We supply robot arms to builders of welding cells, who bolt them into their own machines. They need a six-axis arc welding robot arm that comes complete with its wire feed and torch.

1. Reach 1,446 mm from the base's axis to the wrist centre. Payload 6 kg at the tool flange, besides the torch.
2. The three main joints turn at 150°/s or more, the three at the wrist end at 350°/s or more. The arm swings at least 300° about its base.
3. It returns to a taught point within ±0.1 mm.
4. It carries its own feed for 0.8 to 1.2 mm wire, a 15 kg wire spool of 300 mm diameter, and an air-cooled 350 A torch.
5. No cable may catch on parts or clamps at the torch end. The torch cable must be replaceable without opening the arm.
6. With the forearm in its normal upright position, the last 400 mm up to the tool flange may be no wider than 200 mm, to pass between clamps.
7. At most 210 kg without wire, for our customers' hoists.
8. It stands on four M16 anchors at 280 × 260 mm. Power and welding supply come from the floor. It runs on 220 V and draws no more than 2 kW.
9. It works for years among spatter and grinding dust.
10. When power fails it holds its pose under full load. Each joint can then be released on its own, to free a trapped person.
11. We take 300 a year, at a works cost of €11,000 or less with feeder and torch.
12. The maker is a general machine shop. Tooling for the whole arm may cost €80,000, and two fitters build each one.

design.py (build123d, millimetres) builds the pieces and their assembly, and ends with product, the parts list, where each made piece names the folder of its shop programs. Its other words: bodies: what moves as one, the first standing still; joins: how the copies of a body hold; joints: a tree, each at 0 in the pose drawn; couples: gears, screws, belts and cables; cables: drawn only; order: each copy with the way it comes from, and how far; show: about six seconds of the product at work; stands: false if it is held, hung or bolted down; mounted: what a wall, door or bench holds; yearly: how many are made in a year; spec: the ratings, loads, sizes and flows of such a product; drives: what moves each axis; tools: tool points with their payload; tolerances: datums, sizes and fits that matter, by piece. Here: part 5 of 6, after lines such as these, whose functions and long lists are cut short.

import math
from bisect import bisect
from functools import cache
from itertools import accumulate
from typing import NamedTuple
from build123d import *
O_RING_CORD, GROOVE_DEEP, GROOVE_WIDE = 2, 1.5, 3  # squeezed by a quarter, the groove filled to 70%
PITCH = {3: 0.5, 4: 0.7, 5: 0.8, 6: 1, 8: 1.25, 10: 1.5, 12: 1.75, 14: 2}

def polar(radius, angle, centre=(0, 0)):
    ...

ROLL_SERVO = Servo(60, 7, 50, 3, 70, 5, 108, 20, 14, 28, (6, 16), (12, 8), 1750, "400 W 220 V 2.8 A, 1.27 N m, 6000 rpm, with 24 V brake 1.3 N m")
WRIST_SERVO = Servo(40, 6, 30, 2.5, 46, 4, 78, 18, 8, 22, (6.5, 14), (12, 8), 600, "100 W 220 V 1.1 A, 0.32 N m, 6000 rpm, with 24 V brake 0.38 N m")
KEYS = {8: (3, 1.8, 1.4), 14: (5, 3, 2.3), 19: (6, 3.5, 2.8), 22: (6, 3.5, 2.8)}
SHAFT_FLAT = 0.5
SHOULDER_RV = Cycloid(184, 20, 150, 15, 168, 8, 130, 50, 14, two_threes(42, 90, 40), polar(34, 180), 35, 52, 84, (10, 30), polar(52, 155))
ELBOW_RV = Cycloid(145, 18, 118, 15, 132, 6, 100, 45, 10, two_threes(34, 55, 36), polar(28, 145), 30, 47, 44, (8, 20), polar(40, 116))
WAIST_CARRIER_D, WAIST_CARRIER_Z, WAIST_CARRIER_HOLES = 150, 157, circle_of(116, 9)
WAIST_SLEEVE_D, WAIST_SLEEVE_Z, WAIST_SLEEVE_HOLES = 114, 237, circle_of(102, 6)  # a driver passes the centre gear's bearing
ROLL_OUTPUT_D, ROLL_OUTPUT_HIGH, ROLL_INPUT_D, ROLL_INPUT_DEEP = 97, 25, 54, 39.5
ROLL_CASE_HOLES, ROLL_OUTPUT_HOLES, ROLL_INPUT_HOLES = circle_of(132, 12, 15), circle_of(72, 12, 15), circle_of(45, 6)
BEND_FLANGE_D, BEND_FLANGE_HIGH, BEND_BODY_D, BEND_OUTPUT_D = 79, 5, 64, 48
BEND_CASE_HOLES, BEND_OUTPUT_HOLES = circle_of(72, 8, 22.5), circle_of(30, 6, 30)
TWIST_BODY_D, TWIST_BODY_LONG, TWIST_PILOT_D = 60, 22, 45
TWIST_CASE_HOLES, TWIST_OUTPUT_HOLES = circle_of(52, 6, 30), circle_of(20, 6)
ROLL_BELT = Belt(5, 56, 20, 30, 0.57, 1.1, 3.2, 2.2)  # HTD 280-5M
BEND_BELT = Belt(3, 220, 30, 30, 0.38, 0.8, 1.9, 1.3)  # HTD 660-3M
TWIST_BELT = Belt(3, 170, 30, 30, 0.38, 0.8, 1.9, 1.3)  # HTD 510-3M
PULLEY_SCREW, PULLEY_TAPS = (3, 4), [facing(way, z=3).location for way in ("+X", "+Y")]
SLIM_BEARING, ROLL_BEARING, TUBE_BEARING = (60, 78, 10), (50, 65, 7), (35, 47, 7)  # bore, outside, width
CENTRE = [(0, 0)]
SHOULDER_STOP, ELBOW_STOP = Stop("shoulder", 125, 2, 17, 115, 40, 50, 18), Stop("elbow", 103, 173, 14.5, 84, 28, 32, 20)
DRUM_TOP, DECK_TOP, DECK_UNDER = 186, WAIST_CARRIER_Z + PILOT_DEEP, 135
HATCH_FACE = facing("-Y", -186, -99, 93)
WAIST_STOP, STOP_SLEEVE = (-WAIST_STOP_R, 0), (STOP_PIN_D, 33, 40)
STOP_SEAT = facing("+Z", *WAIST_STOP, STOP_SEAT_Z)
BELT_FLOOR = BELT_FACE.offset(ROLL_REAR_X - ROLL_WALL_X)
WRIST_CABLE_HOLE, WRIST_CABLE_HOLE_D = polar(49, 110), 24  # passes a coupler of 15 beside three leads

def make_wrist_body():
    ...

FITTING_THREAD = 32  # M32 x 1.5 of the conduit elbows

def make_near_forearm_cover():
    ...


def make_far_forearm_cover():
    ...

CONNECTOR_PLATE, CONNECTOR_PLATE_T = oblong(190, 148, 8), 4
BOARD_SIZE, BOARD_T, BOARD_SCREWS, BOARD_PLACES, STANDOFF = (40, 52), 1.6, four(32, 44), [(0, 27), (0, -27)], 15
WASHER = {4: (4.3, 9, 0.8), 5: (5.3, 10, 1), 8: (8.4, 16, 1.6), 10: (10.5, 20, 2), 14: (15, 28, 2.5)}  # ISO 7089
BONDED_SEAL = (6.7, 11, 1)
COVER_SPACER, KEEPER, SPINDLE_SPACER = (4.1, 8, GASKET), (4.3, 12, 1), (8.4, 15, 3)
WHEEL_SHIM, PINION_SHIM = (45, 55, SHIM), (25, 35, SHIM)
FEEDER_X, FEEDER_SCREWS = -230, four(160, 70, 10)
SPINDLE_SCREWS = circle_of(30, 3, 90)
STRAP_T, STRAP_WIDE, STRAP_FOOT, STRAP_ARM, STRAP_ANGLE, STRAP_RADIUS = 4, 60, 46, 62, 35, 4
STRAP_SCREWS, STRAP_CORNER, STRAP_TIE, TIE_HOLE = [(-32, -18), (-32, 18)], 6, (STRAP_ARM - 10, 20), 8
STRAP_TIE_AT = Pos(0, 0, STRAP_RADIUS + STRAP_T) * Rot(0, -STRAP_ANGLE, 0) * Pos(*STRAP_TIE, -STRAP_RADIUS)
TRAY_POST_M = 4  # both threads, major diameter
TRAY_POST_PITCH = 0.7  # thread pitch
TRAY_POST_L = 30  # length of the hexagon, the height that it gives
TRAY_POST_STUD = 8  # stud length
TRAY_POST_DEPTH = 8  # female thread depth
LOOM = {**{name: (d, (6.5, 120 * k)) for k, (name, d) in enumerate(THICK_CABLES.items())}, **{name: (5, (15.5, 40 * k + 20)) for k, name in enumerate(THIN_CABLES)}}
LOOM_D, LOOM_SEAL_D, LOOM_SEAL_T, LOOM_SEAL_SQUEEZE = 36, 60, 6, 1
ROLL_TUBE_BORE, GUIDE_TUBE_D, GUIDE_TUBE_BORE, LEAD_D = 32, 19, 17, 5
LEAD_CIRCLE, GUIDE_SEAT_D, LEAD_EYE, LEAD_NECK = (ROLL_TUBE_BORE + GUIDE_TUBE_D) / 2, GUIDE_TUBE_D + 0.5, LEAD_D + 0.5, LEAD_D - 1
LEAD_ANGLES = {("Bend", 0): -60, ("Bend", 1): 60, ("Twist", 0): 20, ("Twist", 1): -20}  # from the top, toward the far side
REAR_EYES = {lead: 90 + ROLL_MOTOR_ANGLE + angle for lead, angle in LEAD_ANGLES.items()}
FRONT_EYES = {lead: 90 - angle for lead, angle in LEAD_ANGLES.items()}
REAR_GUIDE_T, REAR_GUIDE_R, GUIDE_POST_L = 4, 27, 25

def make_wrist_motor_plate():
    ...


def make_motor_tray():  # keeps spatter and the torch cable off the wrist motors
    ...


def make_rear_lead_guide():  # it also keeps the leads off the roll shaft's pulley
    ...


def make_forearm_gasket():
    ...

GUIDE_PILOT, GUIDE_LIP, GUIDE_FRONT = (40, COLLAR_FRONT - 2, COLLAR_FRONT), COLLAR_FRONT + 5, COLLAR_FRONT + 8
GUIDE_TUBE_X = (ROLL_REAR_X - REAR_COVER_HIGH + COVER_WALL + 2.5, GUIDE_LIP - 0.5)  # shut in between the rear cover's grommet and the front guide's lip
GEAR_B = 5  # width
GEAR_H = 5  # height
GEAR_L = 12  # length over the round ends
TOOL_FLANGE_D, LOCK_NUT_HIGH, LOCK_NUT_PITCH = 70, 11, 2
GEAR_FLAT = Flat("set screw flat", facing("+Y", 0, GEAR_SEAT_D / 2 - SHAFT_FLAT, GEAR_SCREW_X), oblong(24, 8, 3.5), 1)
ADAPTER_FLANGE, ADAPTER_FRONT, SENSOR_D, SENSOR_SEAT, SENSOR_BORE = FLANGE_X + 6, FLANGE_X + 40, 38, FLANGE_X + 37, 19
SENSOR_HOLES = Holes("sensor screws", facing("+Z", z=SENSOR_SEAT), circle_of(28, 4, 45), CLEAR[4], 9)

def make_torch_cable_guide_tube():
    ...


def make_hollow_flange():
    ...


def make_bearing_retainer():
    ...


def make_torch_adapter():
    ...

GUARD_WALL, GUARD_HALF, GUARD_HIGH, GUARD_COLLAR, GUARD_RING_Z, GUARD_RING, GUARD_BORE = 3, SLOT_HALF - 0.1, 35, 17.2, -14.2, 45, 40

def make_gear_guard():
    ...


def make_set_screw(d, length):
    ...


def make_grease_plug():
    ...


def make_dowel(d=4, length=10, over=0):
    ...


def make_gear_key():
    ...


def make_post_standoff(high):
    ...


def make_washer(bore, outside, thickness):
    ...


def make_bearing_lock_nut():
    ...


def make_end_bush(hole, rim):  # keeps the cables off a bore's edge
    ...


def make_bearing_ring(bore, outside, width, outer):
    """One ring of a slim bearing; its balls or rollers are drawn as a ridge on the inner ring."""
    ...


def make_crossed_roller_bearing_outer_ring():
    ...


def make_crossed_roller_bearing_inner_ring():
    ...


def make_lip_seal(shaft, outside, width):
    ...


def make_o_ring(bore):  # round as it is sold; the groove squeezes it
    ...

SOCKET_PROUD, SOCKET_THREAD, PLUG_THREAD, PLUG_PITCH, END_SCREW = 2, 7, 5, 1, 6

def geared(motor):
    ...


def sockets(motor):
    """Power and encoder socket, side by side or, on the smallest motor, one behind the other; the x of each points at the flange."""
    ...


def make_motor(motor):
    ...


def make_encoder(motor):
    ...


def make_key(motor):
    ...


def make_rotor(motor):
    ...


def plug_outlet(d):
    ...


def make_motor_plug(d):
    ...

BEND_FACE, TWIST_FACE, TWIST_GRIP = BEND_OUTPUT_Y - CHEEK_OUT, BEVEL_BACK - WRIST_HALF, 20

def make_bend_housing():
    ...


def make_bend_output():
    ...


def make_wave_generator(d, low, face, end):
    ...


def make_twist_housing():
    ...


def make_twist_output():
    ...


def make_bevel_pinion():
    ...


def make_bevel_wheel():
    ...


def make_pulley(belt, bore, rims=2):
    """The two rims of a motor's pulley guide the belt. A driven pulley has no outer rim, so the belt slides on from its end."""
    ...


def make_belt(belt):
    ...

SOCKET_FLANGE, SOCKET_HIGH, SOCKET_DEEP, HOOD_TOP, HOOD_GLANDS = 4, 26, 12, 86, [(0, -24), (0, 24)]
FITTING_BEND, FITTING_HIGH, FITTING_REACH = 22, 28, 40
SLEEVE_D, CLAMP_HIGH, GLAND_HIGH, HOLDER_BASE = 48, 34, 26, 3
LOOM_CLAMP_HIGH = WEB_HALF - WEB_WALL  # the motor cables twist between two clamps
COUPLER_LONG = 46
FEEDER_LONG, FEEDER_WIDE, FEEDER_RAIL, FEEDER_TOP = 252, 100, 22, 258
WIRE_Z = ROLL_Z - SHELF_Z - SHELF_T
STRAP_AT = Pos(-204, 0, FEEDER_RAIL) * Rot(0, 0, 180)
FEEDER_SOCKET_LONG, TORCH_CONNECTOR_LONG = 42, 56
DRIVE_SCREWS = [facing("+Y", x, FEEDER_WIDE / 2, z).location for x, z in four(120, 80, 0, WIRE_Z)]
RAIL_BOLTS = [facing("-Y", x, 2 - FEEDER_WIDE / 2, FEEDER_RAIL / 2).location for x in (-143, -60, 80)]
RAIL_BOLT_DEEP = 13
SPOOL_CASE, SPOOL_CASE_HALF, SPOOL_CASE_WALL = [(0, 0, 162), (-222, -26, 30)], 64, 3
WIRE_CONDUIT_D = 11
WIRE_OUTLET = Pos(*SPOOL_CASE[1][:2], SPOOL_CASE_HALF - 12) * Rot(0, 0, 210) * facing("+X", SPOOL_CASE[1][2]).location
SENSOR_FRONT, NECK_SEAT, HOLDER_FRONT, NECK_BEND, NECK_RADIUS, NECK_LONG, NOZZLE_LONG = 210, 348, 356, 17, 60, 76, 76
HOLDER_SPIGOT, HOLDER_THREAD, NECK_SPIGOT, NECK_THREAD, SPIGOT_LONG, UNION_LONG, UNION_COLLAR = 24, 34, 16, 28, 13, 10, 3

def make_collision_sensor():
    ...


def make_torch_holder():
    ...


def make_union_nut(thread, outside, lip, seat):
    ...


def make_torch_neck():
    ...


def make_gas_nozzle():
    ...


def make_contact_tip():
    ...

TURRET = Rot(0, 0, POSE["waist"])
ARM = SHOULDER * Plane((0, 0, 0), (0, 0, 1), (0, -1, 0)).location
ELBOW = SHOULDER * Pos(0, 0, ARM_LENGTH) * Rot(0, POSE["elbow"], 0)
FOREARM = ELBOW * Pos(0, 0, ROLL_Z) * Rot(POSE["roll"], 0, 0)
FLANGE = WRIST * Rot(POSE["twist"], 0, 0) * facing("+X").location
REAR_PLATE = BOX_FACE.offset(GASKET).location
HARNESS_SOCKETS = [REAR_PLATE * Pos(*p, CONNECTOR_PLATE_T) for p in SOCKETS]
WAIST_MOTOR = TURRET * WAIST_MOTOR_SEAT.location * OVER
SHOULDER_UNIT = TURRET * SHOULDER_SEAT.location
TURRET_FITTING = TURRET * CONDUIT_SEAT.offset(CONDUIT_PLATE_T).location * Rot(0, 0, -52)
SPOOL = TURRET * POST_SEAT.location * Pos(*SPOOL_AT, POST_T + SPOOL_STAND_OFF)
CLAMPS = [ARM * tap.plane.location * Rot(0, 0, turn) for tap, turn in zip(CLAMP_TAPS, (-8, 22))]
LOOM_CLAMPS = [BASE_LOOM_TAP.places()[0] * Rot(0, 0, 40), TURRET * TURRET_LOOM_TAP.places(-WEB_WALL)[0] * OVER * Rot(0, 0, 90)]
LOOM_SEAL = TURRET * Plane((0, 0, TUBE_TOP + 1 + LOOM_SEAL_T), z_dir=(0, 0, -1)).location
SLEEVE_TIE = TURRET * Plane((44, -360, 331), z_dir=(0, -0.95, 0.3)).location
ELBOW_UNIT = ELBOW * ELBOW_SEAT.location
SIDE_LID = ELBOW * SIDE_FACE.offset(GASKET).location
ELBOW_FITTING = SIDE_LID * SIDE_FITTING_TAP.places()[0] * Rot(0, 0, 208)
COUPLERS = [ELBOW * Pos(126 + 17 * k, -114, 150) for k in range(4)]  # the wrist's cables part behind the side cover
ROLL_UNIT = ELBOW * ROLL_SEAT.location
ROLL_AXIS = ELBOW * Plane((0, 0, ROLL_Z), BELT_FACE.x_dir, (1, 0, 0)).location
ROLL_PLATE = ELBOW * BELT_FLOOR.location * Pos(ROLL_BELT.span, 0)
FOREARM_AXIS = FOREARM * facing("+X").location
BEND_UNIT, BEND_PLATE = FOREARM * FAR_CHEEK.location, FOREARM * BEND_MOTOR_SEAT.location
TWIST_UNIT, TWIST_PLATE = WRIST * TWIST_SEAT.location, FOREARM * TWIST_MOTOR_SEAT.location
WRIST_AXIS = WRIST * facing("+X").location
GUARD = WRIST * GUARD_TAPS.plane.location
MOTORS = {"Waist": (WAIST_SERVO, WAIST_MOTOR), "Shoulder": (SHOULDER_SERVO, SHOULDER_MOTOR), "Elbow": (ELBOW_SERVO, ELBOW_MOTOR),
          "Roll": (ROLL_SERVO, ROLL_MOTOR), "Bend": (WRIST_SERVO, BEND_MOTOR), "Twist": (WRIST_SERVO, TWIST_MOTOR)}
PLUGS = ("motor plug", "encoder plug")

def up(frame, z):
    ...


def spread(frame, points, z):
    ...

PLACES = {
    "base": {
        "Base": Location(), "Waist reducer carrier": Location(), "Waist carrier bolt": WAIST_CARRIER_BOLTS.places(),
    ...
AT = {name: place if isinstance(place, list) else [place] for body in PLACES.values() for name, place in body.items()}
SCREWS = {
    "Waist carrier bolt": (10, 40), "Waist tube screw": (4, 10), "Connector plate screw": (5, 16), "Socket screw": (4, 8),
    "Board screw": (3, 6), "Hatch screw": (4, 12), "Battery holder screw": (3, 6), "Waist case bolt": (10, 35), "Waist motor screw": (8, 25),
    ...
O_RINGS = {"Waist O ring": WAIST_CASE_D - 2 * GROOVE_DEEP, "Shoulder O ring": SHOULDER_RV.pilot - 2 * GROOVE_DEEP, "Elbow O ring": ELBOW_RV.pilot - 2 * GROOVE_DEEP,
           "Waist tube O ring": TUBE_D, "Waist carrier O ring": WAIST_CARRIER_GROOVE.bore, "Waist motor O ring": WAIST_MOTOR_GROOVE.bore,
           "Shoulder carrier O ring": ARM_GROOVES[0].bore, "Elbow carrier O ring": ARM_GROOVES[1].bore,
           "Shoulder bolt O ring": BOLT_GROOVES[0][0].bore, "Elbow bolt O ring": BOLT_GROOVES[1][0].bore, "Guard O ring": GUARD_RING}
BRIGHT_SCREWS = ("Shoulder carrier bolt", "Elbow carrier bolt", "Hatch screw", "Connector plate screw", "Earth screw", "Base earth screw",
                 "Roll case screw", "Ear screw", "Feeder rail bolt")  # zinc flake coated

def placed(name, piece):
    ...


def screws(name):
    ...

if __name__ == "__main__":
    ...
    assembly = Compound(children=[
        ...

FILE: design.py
        *screws("Front guide screw"),  # Front guide screw
        *placed("Lead guide standoff", make_post_standoff(GUIDE_POST_L)),  # Lead guide standoff
        *placed("Rear lead guide", make_rear_lead_guide()),  # Rear lead guide
        *screws("Rear guide screw"),  # Rear guide screw
        *placed("Torch cable guide tube", make_torch_cable_guide_tube()),  # Torch cable guide tube
        *placed("Roof plug", make_grease_plug()),  # Roof plug
        *screws("Belly screw"),  # Belly screw
        *placed("Bend reducer housing", make_bend_housing()),  # Bend reducer housing
        *screws("Bend case screw"),  # Bend case screw
        *placed("Wrist bearing outer ring", make_bearing_ring(*SLIM_BEARING, outer=True)),  # Wrist bearing outer ring
        *placed("Bend motor", make_motor(WRIST_SERVO)),  # Bend motor
        *placed("Bend encoder", make_encoder(WRIST_SERVO)),  # Bend encoder
        *placed("Bend motor plug", make_motor_plug(WRIST_SERVO.plugs[0])),  # Bend motor plug
        *placed("Bend encoder plug", make_motor_plug(WRIST_SERVO.plugs[1])),  # Bend encoder plug
        *placed("Twist motor", make_motor(WRIST_SERVO)),  # Twist motor
        *placed("Twist encoder", make_encoder(WRIST_SERVO)),  # Twist encoder
        *placed("Twist motor plug", make_motor_plug(WRIST_SERVO.plugs[0])),  # Twist motor plug
        *placed("Twist encoder plug", make_motor_plug(WRIST_SERVO.plugs[1])),  # Twist encoder plug
        *placed("Wrist motor plate", make_wrist_motor_plate()),  # Wrist motor plate
        *screws("Bend motor screw"),  # Bend motor screw
        *screws("Twist motor screw"),  # Twist motor screw
        *placed("Wrist plate washer", make_washer(*WASHER[4])),  # Wrist plate washer
        *screws("Wrist plate screw"),  # Wrist plate screw
        *placed("Wrist keeper washer", make_washer(*KEEPER)),  # Wrist keeper washer
        *screws("Wrist keeper screw"),  # Wrist keeper screw
        *placed("Bend belt", make_belt(BEND_BELT)),  # Bend belt
        *placed("Twist belt", make_belt(TWIST_BELT)),  # Twist belt
        *placed("Motor tray", make_motor_tray()),  # Motor tray
        *placed("Tray standoff", make_post_standoff(TRAY_POST_L)),  # Tray standoff
        *screws("Tray screw"),  # Tray screw
        *placed("Forearm gasket", make_forearm_gasket()),  # Forearm gasket
        *placed("Forearm cover spacer", make_washer(*COVER_SPACER)),  # Forearm cover spacer
        *placed("Near forearm cover", make_near_forearm_cover()),  # Near forearm cover
        *placed("Far forearm cover", make_far_forearm_cover()),  # Far forearm cover
        *screws("Forearm cover screw"),  # Forearm cover screw
        *placed("Bend rotor", make_rotor(WRIST_SERVO)),  # Bend rotor
        *placed("Bend key", make_key(WRIST_SERVO)),  # Bend key
        *placed("Bend motor pulley", make_pulley(BEND_BELT, WRIST_SERVO.shaft)),  # Bend motor pulley
        *placed("Bend motor pulley set screw", make_set_screw(*PULLEY_SCREW)),  # Bend motor pulley set screw
        *placed("Bend reducer wave generator", make_wave_generator(43, -7, BEND_FLANGE_HIGH - 0.5, WRIST_SERVO.shaft_long)),  # Bend reducer wave generator
        *placed("Bend input key", make_key(WRIST_SERVO)),  # Bend input key
        *placed("Bend input pulley", make_pulley(BEND_BELT, WRIST_SERVO.shaft, 1)),  # Bend input pulley
        *placed("Bend input pulley set screw", make_set_screw(*PULLEY_SCREW)),  # Bend input pulley set screw
        *placed("Twist rotor", make_rotor(WRIST_SERVO)),  # Twist rotor
        *placed("Twist key", make_key(WRIST_SERVO)),  # Twist key
        *placed("Twist motor pulley", make_pulley(BEND_BELT, WRIST_SERVO.shaft)),  # Twist motor pulley
        *placed("Twist motor pulley set screw", make_set_screw(*PULLEY_SCREW)),  # Twist motor pulley set screw
        *placed("Twist reducer wave generator", make_wave_generator(36, 8, TWIST_BODY_LONG, TWIST_BODY_LONG + 17)),  # Twist reducer wave generator
        *placed("Twist input key", make_key(WRIST_SERVO)),  # Twist input key
        *placed("Twist input pulley", make_pulley(BEND_BELT, WRIST_SERVO.shaft, 1)),  # Twist input pulley
        *placed("Twist input pulley set screw", make_set_screw(*PULLEY_SCREW)),  # Twist input pulley set screw
        *placed("Wrist body", make_wrist_body()),  # Wrist body
        *placed("Bend reducer output", make_bend_output()),  # Bend reducer output
        *screws("Wrist bolt"),  # Wrist bolt
        *placed("Twist reducer housing", make_twist_housing()),  # Twist reducer housing
        *screws("Twist case screw"),  # Twist case screw
        *placed("Wrist bearing inner ring", make_bearing_ring(*SLIM_BEARING, outer=False)),  # Wrist bearing inner ring
        *placed("Flange bearing outer ring", make_crossed_roller_bearing_outer_ring()),  # Flange bearing outer ring
        *placed("Bearing retainer", make_bearing_retainer()),  # Bearing retainer
        *screws("Retainer screw"),  # Retainer screw
        *placed("Flange lip seal", make_lip_seal(TOOL_FLANGE_D, 78, 5)),  # Flange lip seal
        *placed("Gear guard", make_gear_guard()),  # Gear guard
        *screws("Guard screw"),  # Guard screw
        *placed("Guard bush", make_end_bush(GUARD_BORE, 3.5)),  # Guard bush
        *placed("Guard O ring", make_o_ring(O_RINGS["Guard O ring"])),  # Guard O ring
        *placed("Wrist grease plug", make_grease_plug()),  # Wrist grease plug
        *placed("Twist reducer output", make_twist_output()),  # Twist reducer output
        *placed("Bevel pinion", make_bevel_pinion()),  # Bevel pinion
        *placed("Bevel pinion shim", make_washer(*PINION_SHIM)),  # Bevel pinion shim
        *screws("Bevel pinion screw"),  # Bevel pinion screw
        *placed("Hollow flange", make_hollow_flange()),  # Hollow flange
        *placed("Flange bearing inner ring", make_crossed_roller_bearing_inner_ring()),  # Flange bearing inner ring
        *placed("Bearing lock nut", make_bearing_lock_nut()),  # Bearing lock nut
        *placed("Bevel wheel", make_bevel_wheel()),  # Bevel wheel
        *placed("Bevel wheel shim", make_washer(*WHEEL_SHIM)),  # Bevel wheel shim
        *placed("Bevel wheel key", make_gear_key()),  # Bevel wheel key
        *placed("Bevel wheel set screw", make_set_screw(4, 6)),  # Bevel wheel set screw
        *placed("Flange dowel", make_dowel()),  # Flange dowel
        *placed("Torch adapter", make_torch_adapter()),  # Torch adapter
        *screws("Adapter screw"),  # Adapter screw
        *placed("Collision sensor", make_collision_sensor()),  # Collision sensor
        *placed("Sensor dowel", make_dowel()),  # Sensor dowel
        *screws("Sensor screw"),  # Sensor screw
        *placed("Torch holder", make_torch_holder()),  # Torch holder
        *placed("Holder nut", make_union_nut(HOLDER_THREAD, 44, 27.4, SENSOR_FRONT)),  # Holder nut
        *placed("Torch neck", make_torch_neck()),  # Torch neck
        *placed("Neck nut", make_union_nut(NECK_THREAD, 33, 21.4, NECK_SEAT)),  # Neck nut
        *placed("Contact tip", make_contact_tip()),  # Contact tip
        *placed("Gas nozzle", make_gas_nozzle()),  # Gas nozzle
    ])

# ---------------------------------------------------------------- what each piece is
RED, BLACK = "#c4223a paint", "#1d1e20 paint"
# By thread. On each motor the two plugs differ in size, and no power plug has the coding of an encoder's (IEC 61076-2-111, -101 and -104).
POWER_PLUG = {12: "code M, 5 poles and earth, 630 V 8 A", 17: "6 poles and earth, 630 V 14 A", 23: "3 poles and earth, 630 V 30 A, and 4 brake poles of 7 A"}
ENCODER_PLUG = {8: "code A, 8 poles, screened, 30 V 1.5 A", 12: "code A, 8 poles, screened, 30 V 2 A"}
PLUG_GRAMS = {8: 14, 12: 36, 17: 51, 23: 130}


def copies(name):
    return [f"{name}-{k + 1}" for k in range(len(AT[name]))]


def xyz(vector):
    return [round(v, 4) for v in vector]


def normal(frame, way=1):
    return xyz(Plane(frame).z_dir * way)


def tapped(points, d, start, end, pitch=None, male=False):
    return [{"male": male, "d": d, "pitch": pitch or PITCH[d], "from": [*p, start], "to": [*p, end]} for p in points]


def stud(d, start, end, pitch=None):
    return tapped(CENTRE, d, start, end, pitch, True)


def tapped_along(frames, d, start, end, pitch=None):
    return [{"male": False, "d": d, "pitch": pitch or PITCH[d], "from": xyz(up(f, start).position), "to": xyz(up(f, end).position)} for f in frames]


def bought(name, material, finish, grams, threads=(), **more):
    return {"bought": name, "material": material, "finish": finish, "grams": grams, **({"threads": list(threads)} if threads else {}), **more}


def steel_unit(name, parts):
    return {piece: bought(name, "alloy steel", RED if piece == "Roll reducer housing" else "grey steel", *rest) for piece, rest in parts.items()}


def bearing(piece, name, outer, inner):
    return {f"{piece} {ring} ring": bought(name, "bearing steel", "ground steel", grams) for ring, grams in (("outer", outer), ("inner", inner))}


def servo_pieces(axis):
    motor = MOTORS[axis][0]
    name = f"AC servo motor, flange {motor.flange}, {motor.rating} and 23 bit absolute encoder"
    threads = [thread for socket, d in zip(sockets(motor), motor.plugs) for thread in tapped_along([socket], d, 0, -SOCKET_THREAD, PLUG_PITCH)]
    end = tapped(CENTRE, END_SCREW, motor.shaft_long, motor.shaft_long - 18) if geared(motor) else []
    return {f"{axis} motor": bought(name, "aluminium", BLACK, round(0.72 * motor.grams), threads),
            f"{axis} rotor": bought(name, "steel", "bright steel", round(0.24 * motor.grams), end),
            f"{axis} encoder": bought(name, "aluminium", "dark grey paint", round(0.04 * motor.grams)),
            **{f"{axis} {plug}": bought(f"keyed angle plug M{d} with coupling screw, {ratings[d]}", "zinc", "black plastic", PLUG_GRAMS[d], stud(d, 0, -PLUG_THREAD, PLUG_PITCH))
               for plug, d, ratings in zip(PLUGS, motor.plugs, (POWER_PLUG, ENCODER_PLUG))}}


def key_piece(motor):
    side, long = KEYS[motor.shaft][0], motor.key[1]
    return bought(f"parallel key DIN 6885 A {side} x {side} x {long}", "steel C45", "bright steel", round(0.0075 * side * side * long, 1))


def cycloid_pieces(axis, unit, rating, case, carrier, gear):
    threads = tapped(unit.carrier_holes, unit.carrier_screw, unit.carrier_high, unit.carrier_high - 1.8 * unit.carrier_screw)
    return steel_unit(f"two-stage cycloidal reducer with angular contact main bearings and input gear, 121 to 1, {rating}",
                      {f"{axis} reducer case": (case,), f"{axis} reducer carrier": (carrier, threads), f"{axis} reducer input gear": (gear,)})


def pulley_pieces(name, belt, bore, grams, rims="two flanges"):
    sold = f"timing pulley HTD {belt.pitch}M with short hub and {rims}, {belt.motor_teeth} teeth, for a 9 mm belt, bore {bore}, keyway {KEYS[bore][0]}"
    return {name: bought(sold, "aluminium", "aluminium", grams, tapped_along(PULLEY_TAPS, PULLEY_SCREW[0], bore / 2 + 6, bore / 2)),
            f"{name} set screw": {"bought": "ISO4026 M{}x{}".format(*PULLEY_SCREW)}}

# The foundry delivers the A356 castings solution treated and aged (T6); that step is not among their processes
MADE = {
    "Base": ("cast iron", BLACK), "Turret": ("ductile iron", RED), "Lower arm": ("aluminium A356", RED), "Elbow housing": ("aluminium A356", RED),
    "Forearm": ("aluminium A356", RED), "Wrist body": ("aluminium A356", RED),
    "Near forearm cover": ("aluminium A356", BLACK), "Far forearm cover": ("aluminium A356", BLACK),
    "Elbow side cover": ("aluminium A356", BLACK), "Elbow rear cover": ("aluminium A356", BLACK),
    "Connector plate": ("mild steel S235", BLACK), "Battery hatch": ("mild steel S235", "dark grey paint"), "Conduit plate": ("mild steel S235", BLACK),
    "Floor cover": ("mild steel S235", BLACK), "Roll motor plate": ("mild steel S235", "zinc steel"), "Wrist motor plate": ("mild steel S235", "zinc steel"),
    "Feeder shelf": ("mild steel S235", BLACK), "Spool post": ("mild steel S235", BLACK), "Bundle strap": ("mild steel S235", BLACK),
    "Connector gasket": ("foam", "black rubber"), "Side cover gasket": ("foam", "light grey rubber"), "Forearm gasket": ("foam", "black rubber"),
    "Waist cable tube": ("steel C45", "bright steel"), "Torch cable guide tube": ("PTFE", "white plastic"),
    "Front lead guide": ("acetal (POM)", "black plastic"), "Rear lead guide": ("acetal (POM)", "black plastic"),
    "Roll shaft": ("aluminium 7075-T6", "aluminium"), "Roll coupling": ("aluminium 7075-T6", "aluminium"), "Roll cable tube": ("stainless steel 304", "stainless steel"),
    "Tube collar": ("aluminium 6061-T6", "aluminium"), "Hollow flange": ("alloy steel 42CrMo4", "blackened steel"),
    "Bearing retainer": ("steel C45", "blackened steel"), "Torch adapter": ("aluminium 6061-T6", "aluminium"),
    "Motor tray": ("mild steel S235", BLACK), "Gear guard": ("aluminium 6061-T6", "aluminium"), "Spool spacer": ("aluminium 6061-T6", "aluminium"),
    "Waist stop pin": ("structural steel S355", "zinc steel"), "Hatch gasket": ("foam", "black rubber"), "Loom seal": ("silicone", "black rubber"),
    "Encoder battery board": ("FR4", "green plastic"), "Brake board": ("FR4", "green plastic"),
}
FEEDER_NAME = "robot wire feeder, four rolls, 0.8 to 1.2 mm wire, 24 V 80 W with encoder and gas valve"
TORCH_NAME = "air-cooled robot MIG torch 350 A"
POWER_CONNECTOR = "heavy duty connector size 16 B, modular, 6 crimp contacts of 40 A, 20 of 16 A and earth, 500 V, keyed, with locking levers"
ENCODER_CONNECTOR = "heavy duty connector size 16 B, screened, 40 crimp contacts and earth, 250 V 10 A, keyed, with locking levers"
WAIST_GEARS_NAME = "centre gear and input gear of the 50C, a matched pair, module 2, 79 and 21 teeth, case-hardened, flanks ground to ISO 1328 grade 6, backlash 0.1"
BEVEL_NAME = "lapped pair of hardened straight bevel gears, module 1.5, 27 and 45 teeth, backlash 0.03, bored to order"
PIECES = {
    **{name: {"folder": name.lower().replace(" ", "_"), "material": material, "finish": finish} for name, (material, finish) in MADE.items()},
    **{name: {"bought": f"ISO4762 M{d}x{length}", "finish": "zinc steel" if name in BRIGHT_SCREWS else "blackened steel"} for name, (d, length) in SCREWS.items()},
    **{name: piece for axis in MOTORS for name, piece in servo_pieces(axis).items()},
    **steel_unit("hollow two-stage cycloidal reducer 50C with angular contact main bearings, 32.54 to 1, 490 N m, peak 1225 N m, moment 1764 N m", {
        "Waist reducer case": (6200,), "Waist reducer carrier": (7400, tapped(WAIST_CARRIER_HOLES, 10, WAIST_CARRIER_Z, WAIST_CARRIER_Z + 22)),
        "Waist reducer input sleeve": (1200, tapped(WAIST_SLEEVE_HOLES, 5, WAIST_SLEEVE_Z, WAIST_SLEEVE_Z - 10))}),
    **cycloid_pieces("Shoulder", SHOULDER_RV, "600 N m, peak 1500 N m, moment 2000 N m", 3600, 5300, 320),
    **cycloid_pieces("Elbow", ELBOW_RV, "167 N m, peak 412 N m, moment 882 N m", 2000, 2700, 170),
    **steel_unit("hollow shaft strain wave reducer 32 with crossed roller bearing and output pilot, 50 to 1, 76 N m, bore 36", {
        "Roll reducer housing": (3060,), "Roll reducer output": (900, tapped(ROLL_OUTPUT_HOLES, 5, ROLL_OUTPUT_HIGH, ROLL_OUTPUT_HIGH - 9)),
        "Roll reducer input shaft": (400, tapped(ROLL_INPUT_HOLES, 4, -ROLL_INPUT_DEEP, 7.5 - ROLL_INPUT_DEEP))}),
    **steel_unit("strain wave reducer, flat unit 17 with crossed roller bearing and input shaft, 80 to 1, 22 N m", {
        "Bend reducer housing": (320,), "Bend reducer output": (170, tapped(BEND_OUTPUT_HOLES, 4, BEND_FACE, BEND_FACE + 9)), "Bend reducer wave generator": (70,)}),
    **steel_unit("strain wave reducer, flat unit 14 with crossed roller bearing and input shaft, 30 to 1, 4 N m", {
        "Twist reducer housing": (270,), "Twist reducer output": (110, tapped(TWIST_OUTPUT_HOLES, 3, TWIST_FACE, TWIST_FACE + 7)), "Twist reducer wave generator": (55,)}),
    **steel_unit(BEVEL_NAME, {"Bevel pinion": (70,), "Bevel wheel": (225, tapped_along([GEAR_FLAT.plane.location], 4, 6, SHAFT_FLAT))}),
    **steel_unit(WAIST_GEARS_NAME, {"Waist pinion": (220,), "Waist centre gear": (2095,)}),
    **pulley_pieces("Roll motor pulley", ROLL_BELT, ROLL_SERVO.shaft, 24),
    **{k: v for axis in ("Bend", "Twist") for k, v in pulley_pieces(f"{axis} motor pulley", BEND_BELT, WRIST_SERVO.shaft, 21).items()},
    **{k: v for axis in ("Bend", "Twist") for k, v in pulley_pieces(f"{axis} input pulley", BEND_BELT, WRIST_SERVO.shaft, 19, "one flange").items()},
    **{f"{axis} belt": bought(f"timing belt HTD {belt.pitch}M, {belt.pitch} mm pitch, 9 wide, endless, {belt.pitch * belt.teeth} long", "rubber", "black rubber", 12, flexible=True)
       for axis, belt in (("Roll", ROLL_BELT), ("Bend", BEND_BELT), ("Twist", TWIST_BELT))},
    **bearing("Centre gear bearing", "thin section bearing 60 x 78 x 10, radial, sealed, clearance C3, 11.4 kN", 55, 48),
    **bearing("Wrist bearing", "thin section bearing 60 x 78 x 10, radial, sealed, clearance C3, 11.4 kN", 55, 48),
    **bearing("Roll shaft bearing", "thin section bearing 50 x 65 x 7, radial, sealed, clearance C3, 6.1 kN", 27, 24),
    **bearing("Tube bearing", "thin section bearing 35 x 47 x 7 (61807), radial, sealed without contact, clearance C3, 4.3 kN", 16, 13),
    **bearing("Flange bearing", "crossed roller bearing 60 x 90 x 13, split outer ring, 24.3 kN", 173, 127),
    **{f"{axis} lip seal": bought(f"rotary shaft seal {size}, type A, nbr", "rubber NBR", "black rubber", grams)
       for axis, size, grams in (("Waist", "50 x 72 x 8", 30), ("Shoulder", "35 x 52 x 7", 16), ("Elbow", "30 x 47 x 7", 14), ("Flange", "70 x 78 x 5", 10))},
    **{name: {"bought": f"ORING {bore:g}x{O_RING_CORD}"} for name, bore in O_RINGS.items()},
    **dict.fromkeys(("Shoulder input seal", "Elbow input seal"), bought("bonded seal M6, {:g} x {:g} x {:g}, nitrile, 400 bar".format(*BONDED_SEAL), "mild steel S235", "zinc steel", 0.4)),
    **dict.fromkeys(("Connector plate spacer", "Roll plate washer", "Ear washer"), {"bought": "ISO7089 M5"}),
    **{name: {"bought": f"ISO7089 M{d}", "finish": finish}
       for name, d, finish in (("Shoulder bolt washer", 14, "blackened steel"), ("Elbow bolt washer", 10, "blackened steel"), ("Feeder rail washer", 8, "zinc steel"))},
    **{name: bought("hardened dowel pin {} m6 x {}, steel, ISO 8734".format(*unit.dowel), "hardened steel", "ground steel", grams)
       for name, unit, grams in (("Shoulder dowel", SHOULDER_RV, 18), ("Elbow dowel", ELBOW_RV, 8))},
    **{name: bought("shim ring {} x {} x {}, steel, DIN 988".format(*size), "steel", "bright steel", grams)
       for name, size, grams in (("Bevel wheel shim", WHEEL_SHIM, 3), ("Bevel pinion shim", PINION_SHIM, 2))},
    "Bevel wheel key": bought(f"parallel key DIN6885 A {GEAR_B} x {GEAR_H} x {GEAR_L}, steel C45", "steel C45", "bright steel", 2.14),
    "Wrist plate washer": {"bought": "ISO7089 M4"},
    **dict.fromkeys(("Side cover spacer", "Forearm cover spacer", "Hatch spacer"), bought("shim washer DIN 988 4 x 8 x 1", "steel", "bright steel", 0.3)),
    **dict.fromkeys(("Roll keeper washer", "Wrist keeper washer"), bought("large washer ISO 7093 4.3 x 12 x 1", "steel", "zinc steel", 0.8)),
    "Spindle spacer": bought("spacer washer 8.4 x 15 x 3", "steel", "zinc steel", 3),
    "Wrist cable grommet": bought(f"slit push-in rubber grommet for a hole of {WRIST_CABLE_HOLE_D}, gripping four cables of 5", "rubber", "black rubber", 4),
    "Hood edge trim": bought("push-in rubber edge ring for a hole of 180", "rubber", "black rubber", 115),
    **{f"{axis} key": key_piece(motor) for axis, (motor, _) in MOTORS.items()},
    **dict.fromkeys(("Bend input key", "Twist input key"), key_piece(WRIST_SERVO)),
    **dict.fromkeys(("Base grease plug", "Turret grease plug", "Arm grease plug", "Elbow grease plug", "Wrist grease plug", "Roof plug"),
                    bought("screw plug M10x1 with captive nitrile seal, steel, hexagon socket 5", "mild steel S235", "zinc steel", 7, stud(10, 0, -8, 1))),
    **dict.fromkeys(("Plug gland", "Turret gland", "Elbow gland"), bought("brass cable gland M25 x 1.5", "brass", "nickel", 55, stud(25, 0, -9, 1.5))),
    **dict.fromkeys(("Turret conduit elbow", "Cover conduit elbow"), bought("conduit elbow fitting M32 x 1.5", "PA6", "#dcdcdc plastic", 35, stud(FITTING_THREAD, 0, -9, 1.5))),
    "Waist buffer": bought("polyurethane sleeve {} x {} x {}, 95 Shore A".format(*STOP_SLEEVE), "polyurethane", "black plastic", 17),
    **{f"{stop.joint.title()} buffer": bought(f"polyurethane block buffer {stop.long} x {stop.wide} x {stop.high}, 95 Shore A, with steel bush for M6", "polyurethane", "black plastic", grams)
       for stop, grams in ((SHOULDER_STOP, 42), (ELBOW_STOP, 20))},
    "Tube bearing circlip": bought("bore circlip DIN 472 47 x 1.75, groove 49.5 x 1.85", "spring steel", "blackened spring steel", 6.5, flexible=True),
    "Guard bush": bought("rounded push-in end bush for a tube of 40 inside", "PA6", "black plastic", 3),
    "Wrist cable coupler": bought(f"keyed in-line plug and socket M12, {POWER_PLUG[12]}", "zinc", "black plastic", 24),
    "Wrist encoder coupler": bought(f"keyed in-line plug and socket M8, {ENCODER_PLUG[8]}", "zinc", "black plastic", 12),
    "Bevel wheel set screw": {"bought": "ISO4026 M4x6"},
    **dict.fromkeys(("Flange dowel", "Sensor dowel"), {"bought": "ISO2338 4x10"}),
    "Earth lug": bought("ring cable lug M4 for 2.5 mm2", "copper", "nickel", 1),
    "Pinion washer": bought("shaft end washer 6.6 x 28 x 3", "steel", "zinc steel", 13),
    "Bearing lock nut": bought("slotted bearing lock nut M60 x 2, self-locking", "steel", "bright steel", 165, tapped(CENTRE, 60, 0, LOCK_NUT_HIGH, LOCK_NUT_PITCH)),
    "Standoff": bought("hexagon standoff M3 x 15, male and female", "brass", "nickel", 3, stud(3, 0, -CONNECTOR_PLATE_T) + tapped(CENTRE, 3, STANDOFF, STANDOFF - 8)),
    **{name: bought(f"male-female hexagon standoff M4 x {high} + 8, 7 across flats, brass", "brass", "nickel", grams,
                    stud(TRAY_POST_M, -1.5 * TRAY_POST_PITCH, -TRAY_POST_STUD) + tapped(CENTRE, TRAY_POST_M, high, high - TRAY_POST_DEPTH))
       for name, high, grams in (("Tray standoff", TRAY_POST_L, 11), ("Lead guide standoff", GUIDE_POST_L, 9))},
    "Core hole plug": bought("push-in rubber plug for a hole of 50", "rubber", "black rubber", 9),
    "Harness clamp": bought("hose clamp 48 with M8 stud", "stainless steel", "stainless steel", 60, stud(8, 0, -10)),
    "Base loom clamp": bought("rubber-lined cable clamp 36 on a stem with M8 stud", "steel", "zinc steel", 110, stud(8, 0, -10)),
    "Turret loom clamp": bought("split pipe clamp 60 on a swivel stem with M8 stud", "steel", "zinc steel", 120, stud(8, 0, -10)),
    "Torch cable grommet": bought("rubber grommet for a hole of 32, cable 16", "rubber", "black rubber", 9),
    **{f"{name} socket": bought(sold, "aluminium", BLACK, 230) for name, sold in (("Harness", POWER_CONNECTOR), ("Encoder harness", ENCODER_CONNECTOR))},
    **{f"{name} plug": bought(sold, "aluminium", BLACK, 290, tapped(HOOD_GLANDS, 25, HOOD_TOP, HOOD_TOP - 12, 1.5))
       for name, sold in (("Harness", POWER_CONNECTOR), ("Encoder harness", ENCODER_CONNECTOR))},
    "Battery pack": bought("encoder backup pack, two primary cells ER14505 3.6 V in a holder, with lead and plug", "ABS", "black plastic", 48),
    "Wire feeder case": bought(FEEDER_NAME, "steel", BLACK, 2500, tapped(FEEDER_SCREWS, 8, 0, 16) + tapped_along(RAIL_BOLTS, 8, 0, -RAIL_BOLT_DEEP)
                               + tapped([xyz(p.position)[:2] for p in spread(STRAP_AT, STRAP_SCREWS, 0)], 6, FEEDER_RAIL, FEEDER_RAIL - 16)),
    "Wire feeder door": bought(FEEDER_NAME, "steel", "#2b2d30 paint", 500),
    "Wire feeder drive": bought(FEEDER_NAME, "aluminium", "aluminium", 3200, tapped_along(DRIVE_SCREWS, 6, -2, -18)),
    "Feeder socket": bought(FEEDER_NAME, "brass", "nickel", 60),
    "Torch connector": bought(FEEDER_NAME, "brass", "brass", 150),
    **dict.fromkeys(("Spool case", "Spool case lid"), bought("case for a D300 wire spool", "PP", "black plastic", 440)),
    "Spool spindle": bought("insulating spool spindle 50 with drive pin, friction brake and nut of polyamide, three blind M8 inserts", "PA6-GF30", "black plastic", 390,
                            tapped(SPINDLE_SCREWS, 8, SPOOL_CASE_WALL, 21)),
    "Collision sensor": bought("insulated torch collision sensor with 24 V break contact", "aluminium", "black plastic", 160,
                               tapped(SENSOR_HOLES.points, 4, SENSOR_SEAT, SENSOR_SEAT + 10) + stud(HOLDER_THREAD, SENSOR_FRONT - UNION_LONG - 3, SENSOR_FRONT, 1.5)),
    "Torch holder": bought(TORCH_NAME, "aluminium", "chrome", 410, stud(NECK_THREAD, NECK_SEAT - UNION_LONG - 3, NECK_SEAT, 1.5)),
    "Holder nut": bought(TORCH_NAME, "aluminium", "chrome", 30, tapped(CENTRE, HOLDER_THREAD, SENSOR_FRONT - UNION_LONG, SENSOR_FRONT + UNION_COLLAR, 1.5)),
    "Torch neck": bought(TORCH_NAME, "copper", "black plastic", 220),
    "Neck nut": bought(TORCH_NAME, "brass", "brass", 40, tapped(CENTRE, NECK_THREAD, NECK_SEAT - UNION_LONG, NECK_SEAT + UNION_COLLAR, 1.5)),
    "Contact tip": bought(TORCH_NAME, "copper", "copper", 14),
    "Gas nozzle": bought(TORCH_NAME, "copper", "nickel", 60),
}


# ---------------------------------------------------------------- order of assembly
def put(name, way=1, travel=120, frame=None):
    """Steps that bring the copies of a piece along their own z, from above (way 1) or below; those that come the same way go together."""
    steps = {}
    for copy, place in zip(copies(name), AT[name]):
        steps.setdefault(tuple(normal(frame or place, way)), []).append(copy)
    return [{"put": together, "from": list(side), "travel": travel + SCREWS.get(name, (0, 0))[1]} for side, together in steps.items()]


def fit(*names, travel=40):
    return [step for name in names for step in put(name, travel=8 if name in SCREWS else travel)]


def unit(names, frame, way=1, travel=100):
    return [{"put": [name if name[0] == "@" else f"{name}-1" for name in names], "from": normal(frame, way), "travel": travel}]


def rings(name, way=1, travel=100):
    return unit([f"{name} outer ring", f"{name} inner ring"], AT[f"{name} outer ring"][0], way, travel)


def aside(name, steps, frame, way=1, travel=150):
    return [{"group": name, "steps": steps}, *unit([f"@{name}"], frame, way, travel)]


def shaft_key(name):
    return put(name, 1, 15, AT[name][0] * Rot(0, 90, 0))


def servo(axis):
    return unit([f"{axis} motor", f"{axis} rotor", f"{axis} encoder"], MOTORS[axis][1]) + shaft_key(f"{axis} key")


def cycloid_joint(axis, seat, *trim):
    reducer = unit([f"{axis} reducer case", f"{axis} reducer carrier"], seat) + put(f"{axis} O ring", -1, 15)
    motor = servo(axis) + fit(f"{axis} reducer input gear", f"{axis} input seal", f"{axis} input screw", travel=60)
    return [*put(f"{axis} lip seal", -1, 140), *aside(f"{axis} reducer", reducer, seat), *fit(f"{axis} case bolt"),
            *aside(f"{axis} motor", motor, MOTORS[axis][1], -1, 250), *fit(f"{axis} motor screw", *trim, f"{axis} motor plug", f"{axis} encoder plug", travel=12)]


def belt_motor(axis, plate_copy, frame):
    steps = [*servo(axis), {"put": [plate_copy], "from": normal(frame), "travel": 40},
             *fit(f"{axis} motor screw", f"{axis} motor pulley", f"{axis} motor pulley set screw")]
    return aside(f"{axis} motor", steps, frame)


def plug_through_window(name):
    return [{"put": copies(name), "path": [normal(AT[name][0], 8), normal(SIDE_LID, 70)]}]


def plug_from_below(name):
    place = AT[name][0]
    return [{"put": copies(name), "path": [normal(place, 8), normal(place * Rot(0, 90, 0), 55), normal(FOREARM_AXIS, 50), normal(FOREARM, -100)]}]


# The base is bolted on an open stand, which leaves its underside free until the floor cover goes on.
ORDER = [
    *fit("Base", "Waist tube O ring", "Waist carrier O ring"), *put("Waist cable tube"), *fit("Waist tube screw"),
    *aside("waist stop", [*fit("Waist stop pin"), *put("Waist buffer", -1)], STOP_SEAT.location),
    *aside("turret", [
        *fit("Turret"), *put("Waist lip seal"),
        # The centre gear lies on the press table while its bearing is pressed on by the inner ring; the outer ring later slides into the turret.
        *aside("waist reducer", [*unit(["Waist reducer case", "Waist reducer carrier", "Waist reducer input sleeve"], TURRET),
                                 *aside("centre gear", [*fit("Waist centre gear"), *rings("Centre gear bearing")], TURRET),
                                 *fit("Centre gear screw", "Waist O ring")], TURRET, -1),
        *fit("Waist case bolt")], TURRET),
    *fit("Waist carrier bolt"), {"put": ["Earth lug-2"], "from": normal(EARTHS[1]), "travel": 20},
    *fit("Base earth screw", "Base loom clamp", "Turret loom clamp", "Waist motor O ring", travel=15), *put("Loom seal", -1, 300),
    *aside("Waist motor", [*servo("Waist"), *fit("Waist pinion", "Pinion washer", "Waist pinion screw")], WAIST_MOTOR, -1, 320),
    *fit("Waist motor screw", "Waist motor plug", "Waist encoder plug", travel=10),
    *cycloid_joint("Shoulder", SHOULDER_UNIT, "Hood edge trim"),
    *aside("lower arm", fit("Lower arm", "Core hole plug", "Shoulder buffer", "Elbow buffer", "Arm buffer screw", "Shoulder dowel", "Elbow dowel",
                            "Shoulder carrier O ring", "Elbow carrier O ring", "Shoulder bolt O ring", "Elbow bolt O ring"), ARM),
    *fit("Shoulder bolt washer", "Shoulder carrier bolt"),
    *aside("elbow", [
        *fit("Elbow housing"), *cycloid_joint("Elbow", ELBOW_UNIT),
        *aside("roll reducer", [*unit(["Roll reducer housing", "Roll reducer output", "Roll reducer input shaft"], ROLL_UNIT),
                                *put("Roll coupling", -1), *fit("Coupling screw"),
                                *aside("roll shaft", [*fit("Roll shaft"), *rings("Tube bearing"), *put("Tube bearing circlip")], ROLL_AXIS, -1),
                                *fit("Roll shaft screw")], ROLL_UNIT, 1, 200),
        *fit("Roll case screw"), *rings("Roll shaft bearing", -1), *fit("Roll keeper washer", "Roll keeper screw", "Wrist cable grommet"),
        *belt_motor("Roll", "Roll motor plate-1", ROLL_PLATE), *plug_through_window("Roll encoder plug"), *plug_through_window("Roll motor plug"),
        *fit("Roll belt", "Roll plate washer", "Roll plate screw", "Lead guide standoff")], ARM, -1),
    *fit("Elbow bolt washer", "Elbow carrier bolt"),
    *aside("forearm", [*fit("Forearm"), *put("Tube collar", 1, 420), *put("Roll cable tube", -1), *put("Front lead guide", 1, 420),
                       *fit("Front guide screw")], FOREARM_AXIS, 1, 240),
    *fit("Forearm bolt", "Rear lead guide", "Rear guide screw"),
    *put("Wrist body", 1, 150, FOREARM_AXIS),
    *unit(["Bend reducer housing", "Bend reducer output", "Bend reducer wave generator"], BEND_UNIT), *fit("Bend case screw", "Wrist bolt"),
    *aside("twist reducer", [*unit(["Twist reducer housing", "Twist reducer output", "Twist reducer wave generator"], TWIST_UNIT),
                             *put("Bevel pinion shim", -1), *put("Bevel pinion", -1), *fit("Bevel pinion screw")], TWIST_UNIT),
    *fit("Twist case screw"), *rings("Wrist bearing"), *fit("Wrist keeper washer", "Wrist keeper screw"),
    *aside("flange", [*fit("Hollow flange"), *rings("Flange bearing", -1), *put("Bearing lock nut", -1), *fit("Bevel wheel key"),
                      *put("Bevel wheel shim", -1), *put("Bevel wheel", -1), *fit("Bevel wheel set screw")], FLANGE),
    *aside("retainer", fit("Bearing retainer", "Flange lip seal"), FLANGE), *fit("Retainer screw"),
    *aside("gear guard", [*fit("Gear guard"), *put("Guard O ring", -1, 15), *put("Guard bush", -1, 50)], GUARD, 1, 70), *fit("Guard screw", "Wrist grease plug"),
    *belt_motor("Bend", "Wrist motor plate-1", BEND_PLATE), *belt_motor("Twist", "Wrist motor plate-2", TWIST_PLATE),
    *[step for axis in ("Bend", "Twist") for plug in PLUGS for step in plug_from_below(f"{axis} {plug}")],
    *shaft_key("Bend input key"), *shaft_key("Twist input key"),
    *fit("Bend input pulley", "Twist input pulley", "Bend input pulley set screw", "Twist input pulley set screw", travel=18),
    # Each belt is hung over its motor's pulley and slid onto the driven one; then the motor is drawn back and its plate is screwed down.
    *fit("Bend belt", "Twist belt"), *fit("Wrist plate washer", "Wrist plate screw", travel=18), *put("Tray standoff"),
    {"put": ["Motor tray-1"], "path": [normal(FOREARM, -30), normal(FOREARM_AXIS, 30), normal(FOREARM, -80)]}, *put("Tray screw"), *fit("Roof plug", "Belly screw"),
    *fit("Base grease plug", "Turret grease plug", "Arm grease plug", "Elbow grease plug"),
    *fit("Turret gland", "Elbow gland", "Conduit plate", "Conduit plate screw", "Turret conduit elbow", "Harness clamp"),
    *fit("Connector gasket", "Connector plate spacer"),
    *aside("connector plate", [*fit("Connector plate", "Harness socket", "Encoder harness socket", "Socket screw", "Standoff",
                                    "Encoder battery board", "Brake board", "Board screw"),
                               {"put": ["Earth lug-1"], "from": normal(EARTHS[0]), "travel": 20}, *fit("Earth screw")], REAR_PLATE),
    *fit("Connector plate screw", "Harness plug", "Encoder harness plug", "Plug gland"),
    *fit("Hatch gasket", "Hatch spacer"),
    *aside("battery hatch", fit("Battery hatch", "Battery pack", "Battery holder screw"), HATCH_FACE.location), *fit("Hatch screw", "Floor cover", "Floor cover screw"),
    {"put": ["Forearm gasket-1"], "from": normal(TWIST_PLATE), "travel": 40}, {"put": ["Forearm gasket-2"], "from": normal(BEND_PLATE), "travel": 40},
    *fit("Forearm cover spacer", "Near forearm cover", "Far forearm cover", "Forearm cover screw"),
    *put("Wrist cable coupler", 1, 40, SIDE_LID), *put("Wrist encoder coupler", 1, 40, SIDE_LID), *put("Torch cable guide tube", -1, 280),
    *fit("Side cover gasket", "Side cover spacer", "Elbow side cover", "Side cover screw", "Cover conduit elbow", "Ear washer", "Ear screw"),
    *fit("Elbow rear cover", "Rear cover screw", "Torch cable grommet", "Feeder shelf", "Shelf screw"),
    {"put": [c for name in PIECES if PIECES[name].get("bought") == FEEDER_NAME for c in copies(name)], "from": normal(FEEDER), "travel": 200},
    *fit("Feeder drive screw", "Feeder rail washer", "Feeder rail bolt", "Feeder screw", "Bundle strap", "Strap screw"),
    *aside("spool holder", fit("Spool post", "Spool spacer", "Spool case", "Spindle spacer", "Spool spindle", "Spindle screw", "Spool case lid", travel=130), SPOOL), *fit("Post screw"),
    *fit("Flange dowel"), *aside("torch mount", fit("Torch adapter", "Sensor dowel", "Collision sensor", "Sensor screw"), FLANGE), *fit("Adapter screw"),
    *unit(["Torch holder", "Holder nut"], FLANGE), *unit(["Torch neck", "Neck nut"], FLANGE), *fit("Contact tip", "Gas nozzle", travel=80),
]


# ---------------------------------------------------------------- cables
def via(body, frame, *points):
    """Points (x, y, z, dx, dy, dz) of a cable's way, given in a frame."""
    return [(body, (frame * Pos(*p[:3])).position, ((frame * Pos(*p[3:])).position - frame.position).normalized()) for p in points]


def beside(way, radius, angle):
    """The way of one cable in a bundle that follows the given way."""
    side, moved = Plane((0, 0, 0), z_dir=xyz(way[0][2])).from_local_coords(polar(1, angle)), []
    for (_, _, before), (body, point, heading) in zip([way[0], *way], way):
        side -= (before + heading) * (side.dot(heading) / (1 + before.dot(heading)))
        moved.append((body, point + side * radius, heading))
    return moved


def backward(way):
    return [(body, point, -heading) for body, point, heading in reversed(way)]


def cable(d, way, finish="black rubber"):
    return {"d": d, "finish": finish, "through": [[body, xyz(point), xyz(heading)] for body, point, heading in way]}


def fitting_way(body, frame):
    return via(body, frame, (0, 0, -9, 0, 0, 1), (0, 0, FITTING_HIGH - FITTING_BEND - 3, 0, 0, 1), (FITTING_BEND + 3, 0, FITTING_HIGH, 1, 0, 0))


def plug_end(body, axis, k):
    return via(body, AT[f"{axis} {PLUGS[k]}"][0] * plug_outlet(MOTORS[axis][0].plugs[k]), (0, 0, 0, -1, 0, 0))


FLOOR = Location()
CLAMP_WAY = [via("lower arm", clamp, (0, 0, CLAMP_HIGH, 1, 0, 0)) for clamp in CLAMPS]
# Conduit and sleeve hang in a free loop beside the shoulder, long enough for its whole range.
ALONG_ARM = [*via("turret", SLEEVE_TIE, (0, 0, 0, 0, 0, 1)), *via("lower arm", FLOOR, (95, -388, 430, 0.41, 0.72, 0.56), (110, -312, 450, 0.3, 0.94, -0.16)),
             *CLAMP_WAY[0], *via("lower arm", ARM, (320, 24, 203, 1, 0, -0.08)), *CLAMP_WAY[1]]
CONDUIT = [*fitting_way("turret", TURRET_FITTING)[-1:], *via("turret", TURRET_FITTING, (FITTING_REACH + 4, 0, FITTING_HIGH, 1, 0, 0)),
           *via("turret", TURRET, (88, -168, 236, 0.36, -0.91, -0.19)), *ALONG_ARM,
           *via("lower arm", ARM, (596, 24, 196, 0.8, -0.6, 0), (624, -48, 190, -0.1, -1, -0.1)),
           *via("elbow housing", ELBOW_FITTING, (FITTING_REACH + 4, 0, FITTING_HIGH, -1, 0, 0)), *backward(fitting_way("elbow housing", ELBOW_FITTING))[:1]]
# From its clamp the loom lies once round the inside of the base, so that 690 mm of it share the waist's twist
THROUGH_WAIST = [*via("base", LOOM_CLAMPS[0], *[(x, 0, LOOM_CLAMP_HIGH, 1, 0, 0) for x in (-8, 8)]),
                 *via("base", FLOOR, (15, -85, 50, 1, -0.2, 0), (88, 0, 44, 0, 1, 0), (10, 88, 44, -1, 0, 0), (-52, 42, 50, 0.1, -1, 0), (0, 0, DECK_UNDER - 30, 0, 0, 1)),
                 *via("turret", LOOM_SEAL, (0, 0, LOOM_SEAL_T, 0, 0, -1), (0, 0, 0, 0, 0, -1))]
TO_ELBOW = [*via("turret", TURRET, (14, -32, 338, 0.3, -1, 0)), *fitting_way("turret", TURRET_FITTING)[:-1], *CONDUIT,
            *backward(fitting_way("elbow housing", ELBOW_FITTING))[1:]]


def through_roll(lead):
    """A wrist lead's way through the wall's grommet, round two bends of three diameters behind the belt, and through both guides."""
    eye, hole = polar(LEAD_CIRCLE / 2, REAR_EYES[lead]), polar(3.8, 290 - 2.25 * LEAD_ANGLES[lead], WRIST_CABLE_HOLE)
    across, top, bend = math.degrees(math.atan2(eye[1] - hole[1], eye[0] - hole[0])), GUIDE_POST_L + REAR_GUIDE_T, 3 * LEAD_D
    loop = [(*spot, top + bend, *polar(1, across), 0) for spot in (polar(bend, across, hole), polar(-bend, across, eye))]
    return (via("elbow housing", ELBOW * BELT_FLOOR.location, (*hole, -16, 0, 0, 1), (*hole, top, 0, 0, 1), *loop, (*eye, top, 0, 0, -1), (*eye, GUIDE_POST_L, 0, 0, -1))
            + via("forearm", FOREARM_AXIS, *[(*polar(LEAD_CIRCLE / 2, FRONT_EYES[lead]), x, 0, 0, 1) for x in (GUIDE_PILOT[1], GUIDE_FRONT)]))


def motor_cables(axis, k):
    """From the base's socket to a motor's plug, for the wrist in two lengths: k 0 is power with brake and earth, k 1 the encoder."""
    number, side, (d, spot), lengths = list(MOTORS).index(axis), 2 * k - 1, LOOM[axis, k], []
    way = via("base", HARNESS_SOCKETS[1 - k], (0, 12 * number - 30, -SOCKET_DEEP, 0, 0, -1)) + backward(beside(backward(THROUGH_WAIST), *spot))
    if number >= 2:
        way += beside(TO_ELBOW, 0 if (axis, k) == ("Elbow", 0) else 6.5, 360 * (2 * number + k) / 7)
    if axis == "Waist":
        way += plug_end("turret", axis, k)
    elif axis == "Shoulder":
        way += via("turret", AT["Turret gland"][0], (4 * side, 0, -20, 0, 0, 1), (4 * side, 0, GLAND_HIGH + 4, 0, 0, 1))
        way += via("turret", TURRET, (95, 215 + 6 * side, 370, 1, 0, 0.3))
        way += plug_end("turret", axis, k)
    elif axis == "Elbow":
        way += via("elbow housing", ELBOW, (130 + 4 * side, -60, 92, -0.2, 1, -0.1))
        way += via("elbow housing", AT["Elbow gland"][0], (4 * side, 0, -25, 0, 0, 1), (4 * side, 0, GLAND_HIGH + 4, 0, 0, 1))
        way += via("elbow housing", ELBOW, (78, 129, 44 + 6 * side, -0.55, 0, -0.83)) + plug_end("elbow housing", axis, k)
    elif axis == "Roll":
        way += via("elbow housing", ELBOW, (191 + 3 * side, -94 + 4 * side, 154 + 6 * side, 0.15, 0.15, 1)) + plug_end("elbow housing", axis, k)
    else:
        strand = 2 * (number - 4) + k
        inlet, contacts, outlet = via("elbow housing", COUPLERS[strand], *[(0, 0, z, 0, 0, 1) for z in (0, COUPLER_LONG / 2, COUPLER_LONG)])
        lengths, way = [[*way, inlet, contacts]], [contacts, outlet]
        way += via("elbow housing", ELBOW, (120 + 16 * strand, -88, 220 - 2 * strand, -0.3, 1, 0.3 - 0.2 * strand)) + through_roll((axis, k))
        if axis == "Twist":
            way += via("forearm", FOREARM, (305, -3 * side, 24, 1, 0, 0.1), (345, -9 * side, 25, 1, 0, 0))
        way += plug_end("forearm", axis, k)
    return [cable(d, length, "green rubber" if k else "black rubber") for length in (*lengths, way)]


def board_lead(board_place, y, end, x=0, d=3, finish="red plastic"):
    return cable(d, via("base", board_place, (x, y, BOARD_T + 7, 0, 0, 1)) + end, finish)


CABLES = [
    *[length for axis in MOTORS for k in (0, 1) for length in motor_cables(axis, k)],
    cable(32, CONDUIT, "#cfcfcb plastic"),
    # sleeve over the welding bundle, which it shares with the conduit along the lower arm
    cable(SLEEVE_D, [*via("base", FLOOR, (-345, -362, 25, 1, 0.6, 0), (-180, -295, 72, 1, 0.4, 0.5), (-66, -270, 160, 1, 0.1, 1)), *ALONG_ARM,
                     *via("lower arm", FLOOR, (-419, -200, 684, -1, 0, -0.4))]),
    cable(38, [*via("lower arm", FLOOR, (-419, -200, 684, -1, 0, -0.4)),
               *via("elbow housing", FLOOR, (-560, -195, 620, -1, 0.05, -0.4), (-720, -170, 580, -1, 0.25, 0), (-880, -120, 680, -0.5, 0.35, 0.8),
                    (-903, -60, 820, 0.1, 0.3, 1), (-889, -40, 920, 0.1, 0, 1), (-880, -48, 1000, 0.15, 0, 1))]),
    cable(8, via("turret", SLEEVE_TIE, *[(*polar(SLEEVE_D / 2, a), 0, *polar(1, a + 90), 0) for a in range(0, 361, 90)]), "white plastic"),  # ties the sleeve to the conduit
    cable(3, (STRAP_EYE := via("elbow housing", FEEDER * STRAP_AT * STRAP_TIE_AT, (0, 0, -STRAP_T / 2, 0, 0, 1)))  # tie from the strap round the bundle
          + via("elbow housing", FLOOR, (-869, -50, 930, -0.5, -1, 0), (-904, -54, 922, -1, 1, -0.3), (-898, -21, 908, 1, 0.6, -0.3)) + STRAP_EYE, "black plastic"),
    # welding current, control lead, gas hose and voltage sensing lead, from the sleeve to the feeder
    cable(14, via("elbow housing", FLOOR, (-884, -48, 975, 0.5, 0.2, 1)) + via("elbow housing", AT["Feeder socket"][1], (0, 0, FEEDER_SOCKET_LONG, 0, 0, -1))),
    cable(9, via("elbow housing", FLOOR, (-875, -48, 995, 0.3, 0.1, 1)) + via("elbow housing", AT["Feeder socket"][0], (0, 0, FEEDER_SOCKET_LONG, 0, 0, -1))),
    cable(6, via("elbow housing", FLOOR, (-888, -48, 998, -0.3, 0, 1), (-900, -25, 1078, 0.9, 0.2, 0.5))
          + via("elbow housing", AT["Feeder socket"][3], (0, 0, FEEDER_SOCKET_LONG, 0, 0, -1)), "grey plastic"),

    cable(8, via("elbow housing", FLOOR, (-882, -45, 955, 0.6, 0.2, 0.6)) + via("elbow housing", FEEDER, (-FEEDER_LONG / 2, -22, WIRE_Z + 8, 1, 0, 0))),
    # wire conduit, from the spool case to the feeder
    cable(WIRE_CONDUIT_D, via("turret", SPOOL * WIRE_OUTLET, (0, 0, 0, 0, 0, 1), (0, 0, 20, 0, 0, 1))
          + via("turret", FLOOR, (-620, 190, 656, -1, 0, 0), (-886, 170, 512, -0.77, 0, -0.64), (-1157, 160, 330, -1, -0.1, -0.15))
          + via("elbow housing", FLOOR, (-1380, 80, 620, 0, -0.2, 1), (-1030, 0, 945, 1, 0, 0.15))
          + via("elbow housing", FEEDER, (-FEEDER_LONG / 2 - 40, 0, WIRE_Z, 1, 0, 0))),
    # torch cable with liner, gas, current and the collision sensor's two cores; its bow in the fork gives the wrist its slack
    cable(15, via("elbow housing", AT["Torch connector"][0], (0, 0, TORCH_CONNECTOR_LONG, 0, 0, 1)) + via("elbow housing", ROLL_AXIS, (0, 0, GUIDE_TUBE_X[0], 0, 0, 1))
          + via("forearm", FOREARM, (300, 0, 0, 1, 0, 0), (392, 22, -18, 1, 0, 0), (485, 0, 0, 1, 0, 0), (575, 0, 26, 1, 0, 0))
          + via("wrist", WRIST_AXIS, (0, 0, 12, 0, 0, 1), (0, 0, 90, 0, 0, 1)) + via("flange", FLANGE, (0, 0, SENSOR_FRONT - SPIGOT_LONG, 0, 0, 1))),
    cable(5, via("elbow housing", AT["Feeder socket"][2], (0, 0, FEEDER_SOCKET_LONG, 0, 0, 1))
          + via("elbow housing", ELBOW, (12, 0, 298, 1, 0, 0), (32, 12, 314, 0, 0.6, 0.8), (12, 24, 330, -1, 0, 0), (-58, 10, 270, 0, -0.1, -1), (-54, 0, 210, 0, 0, -1))),
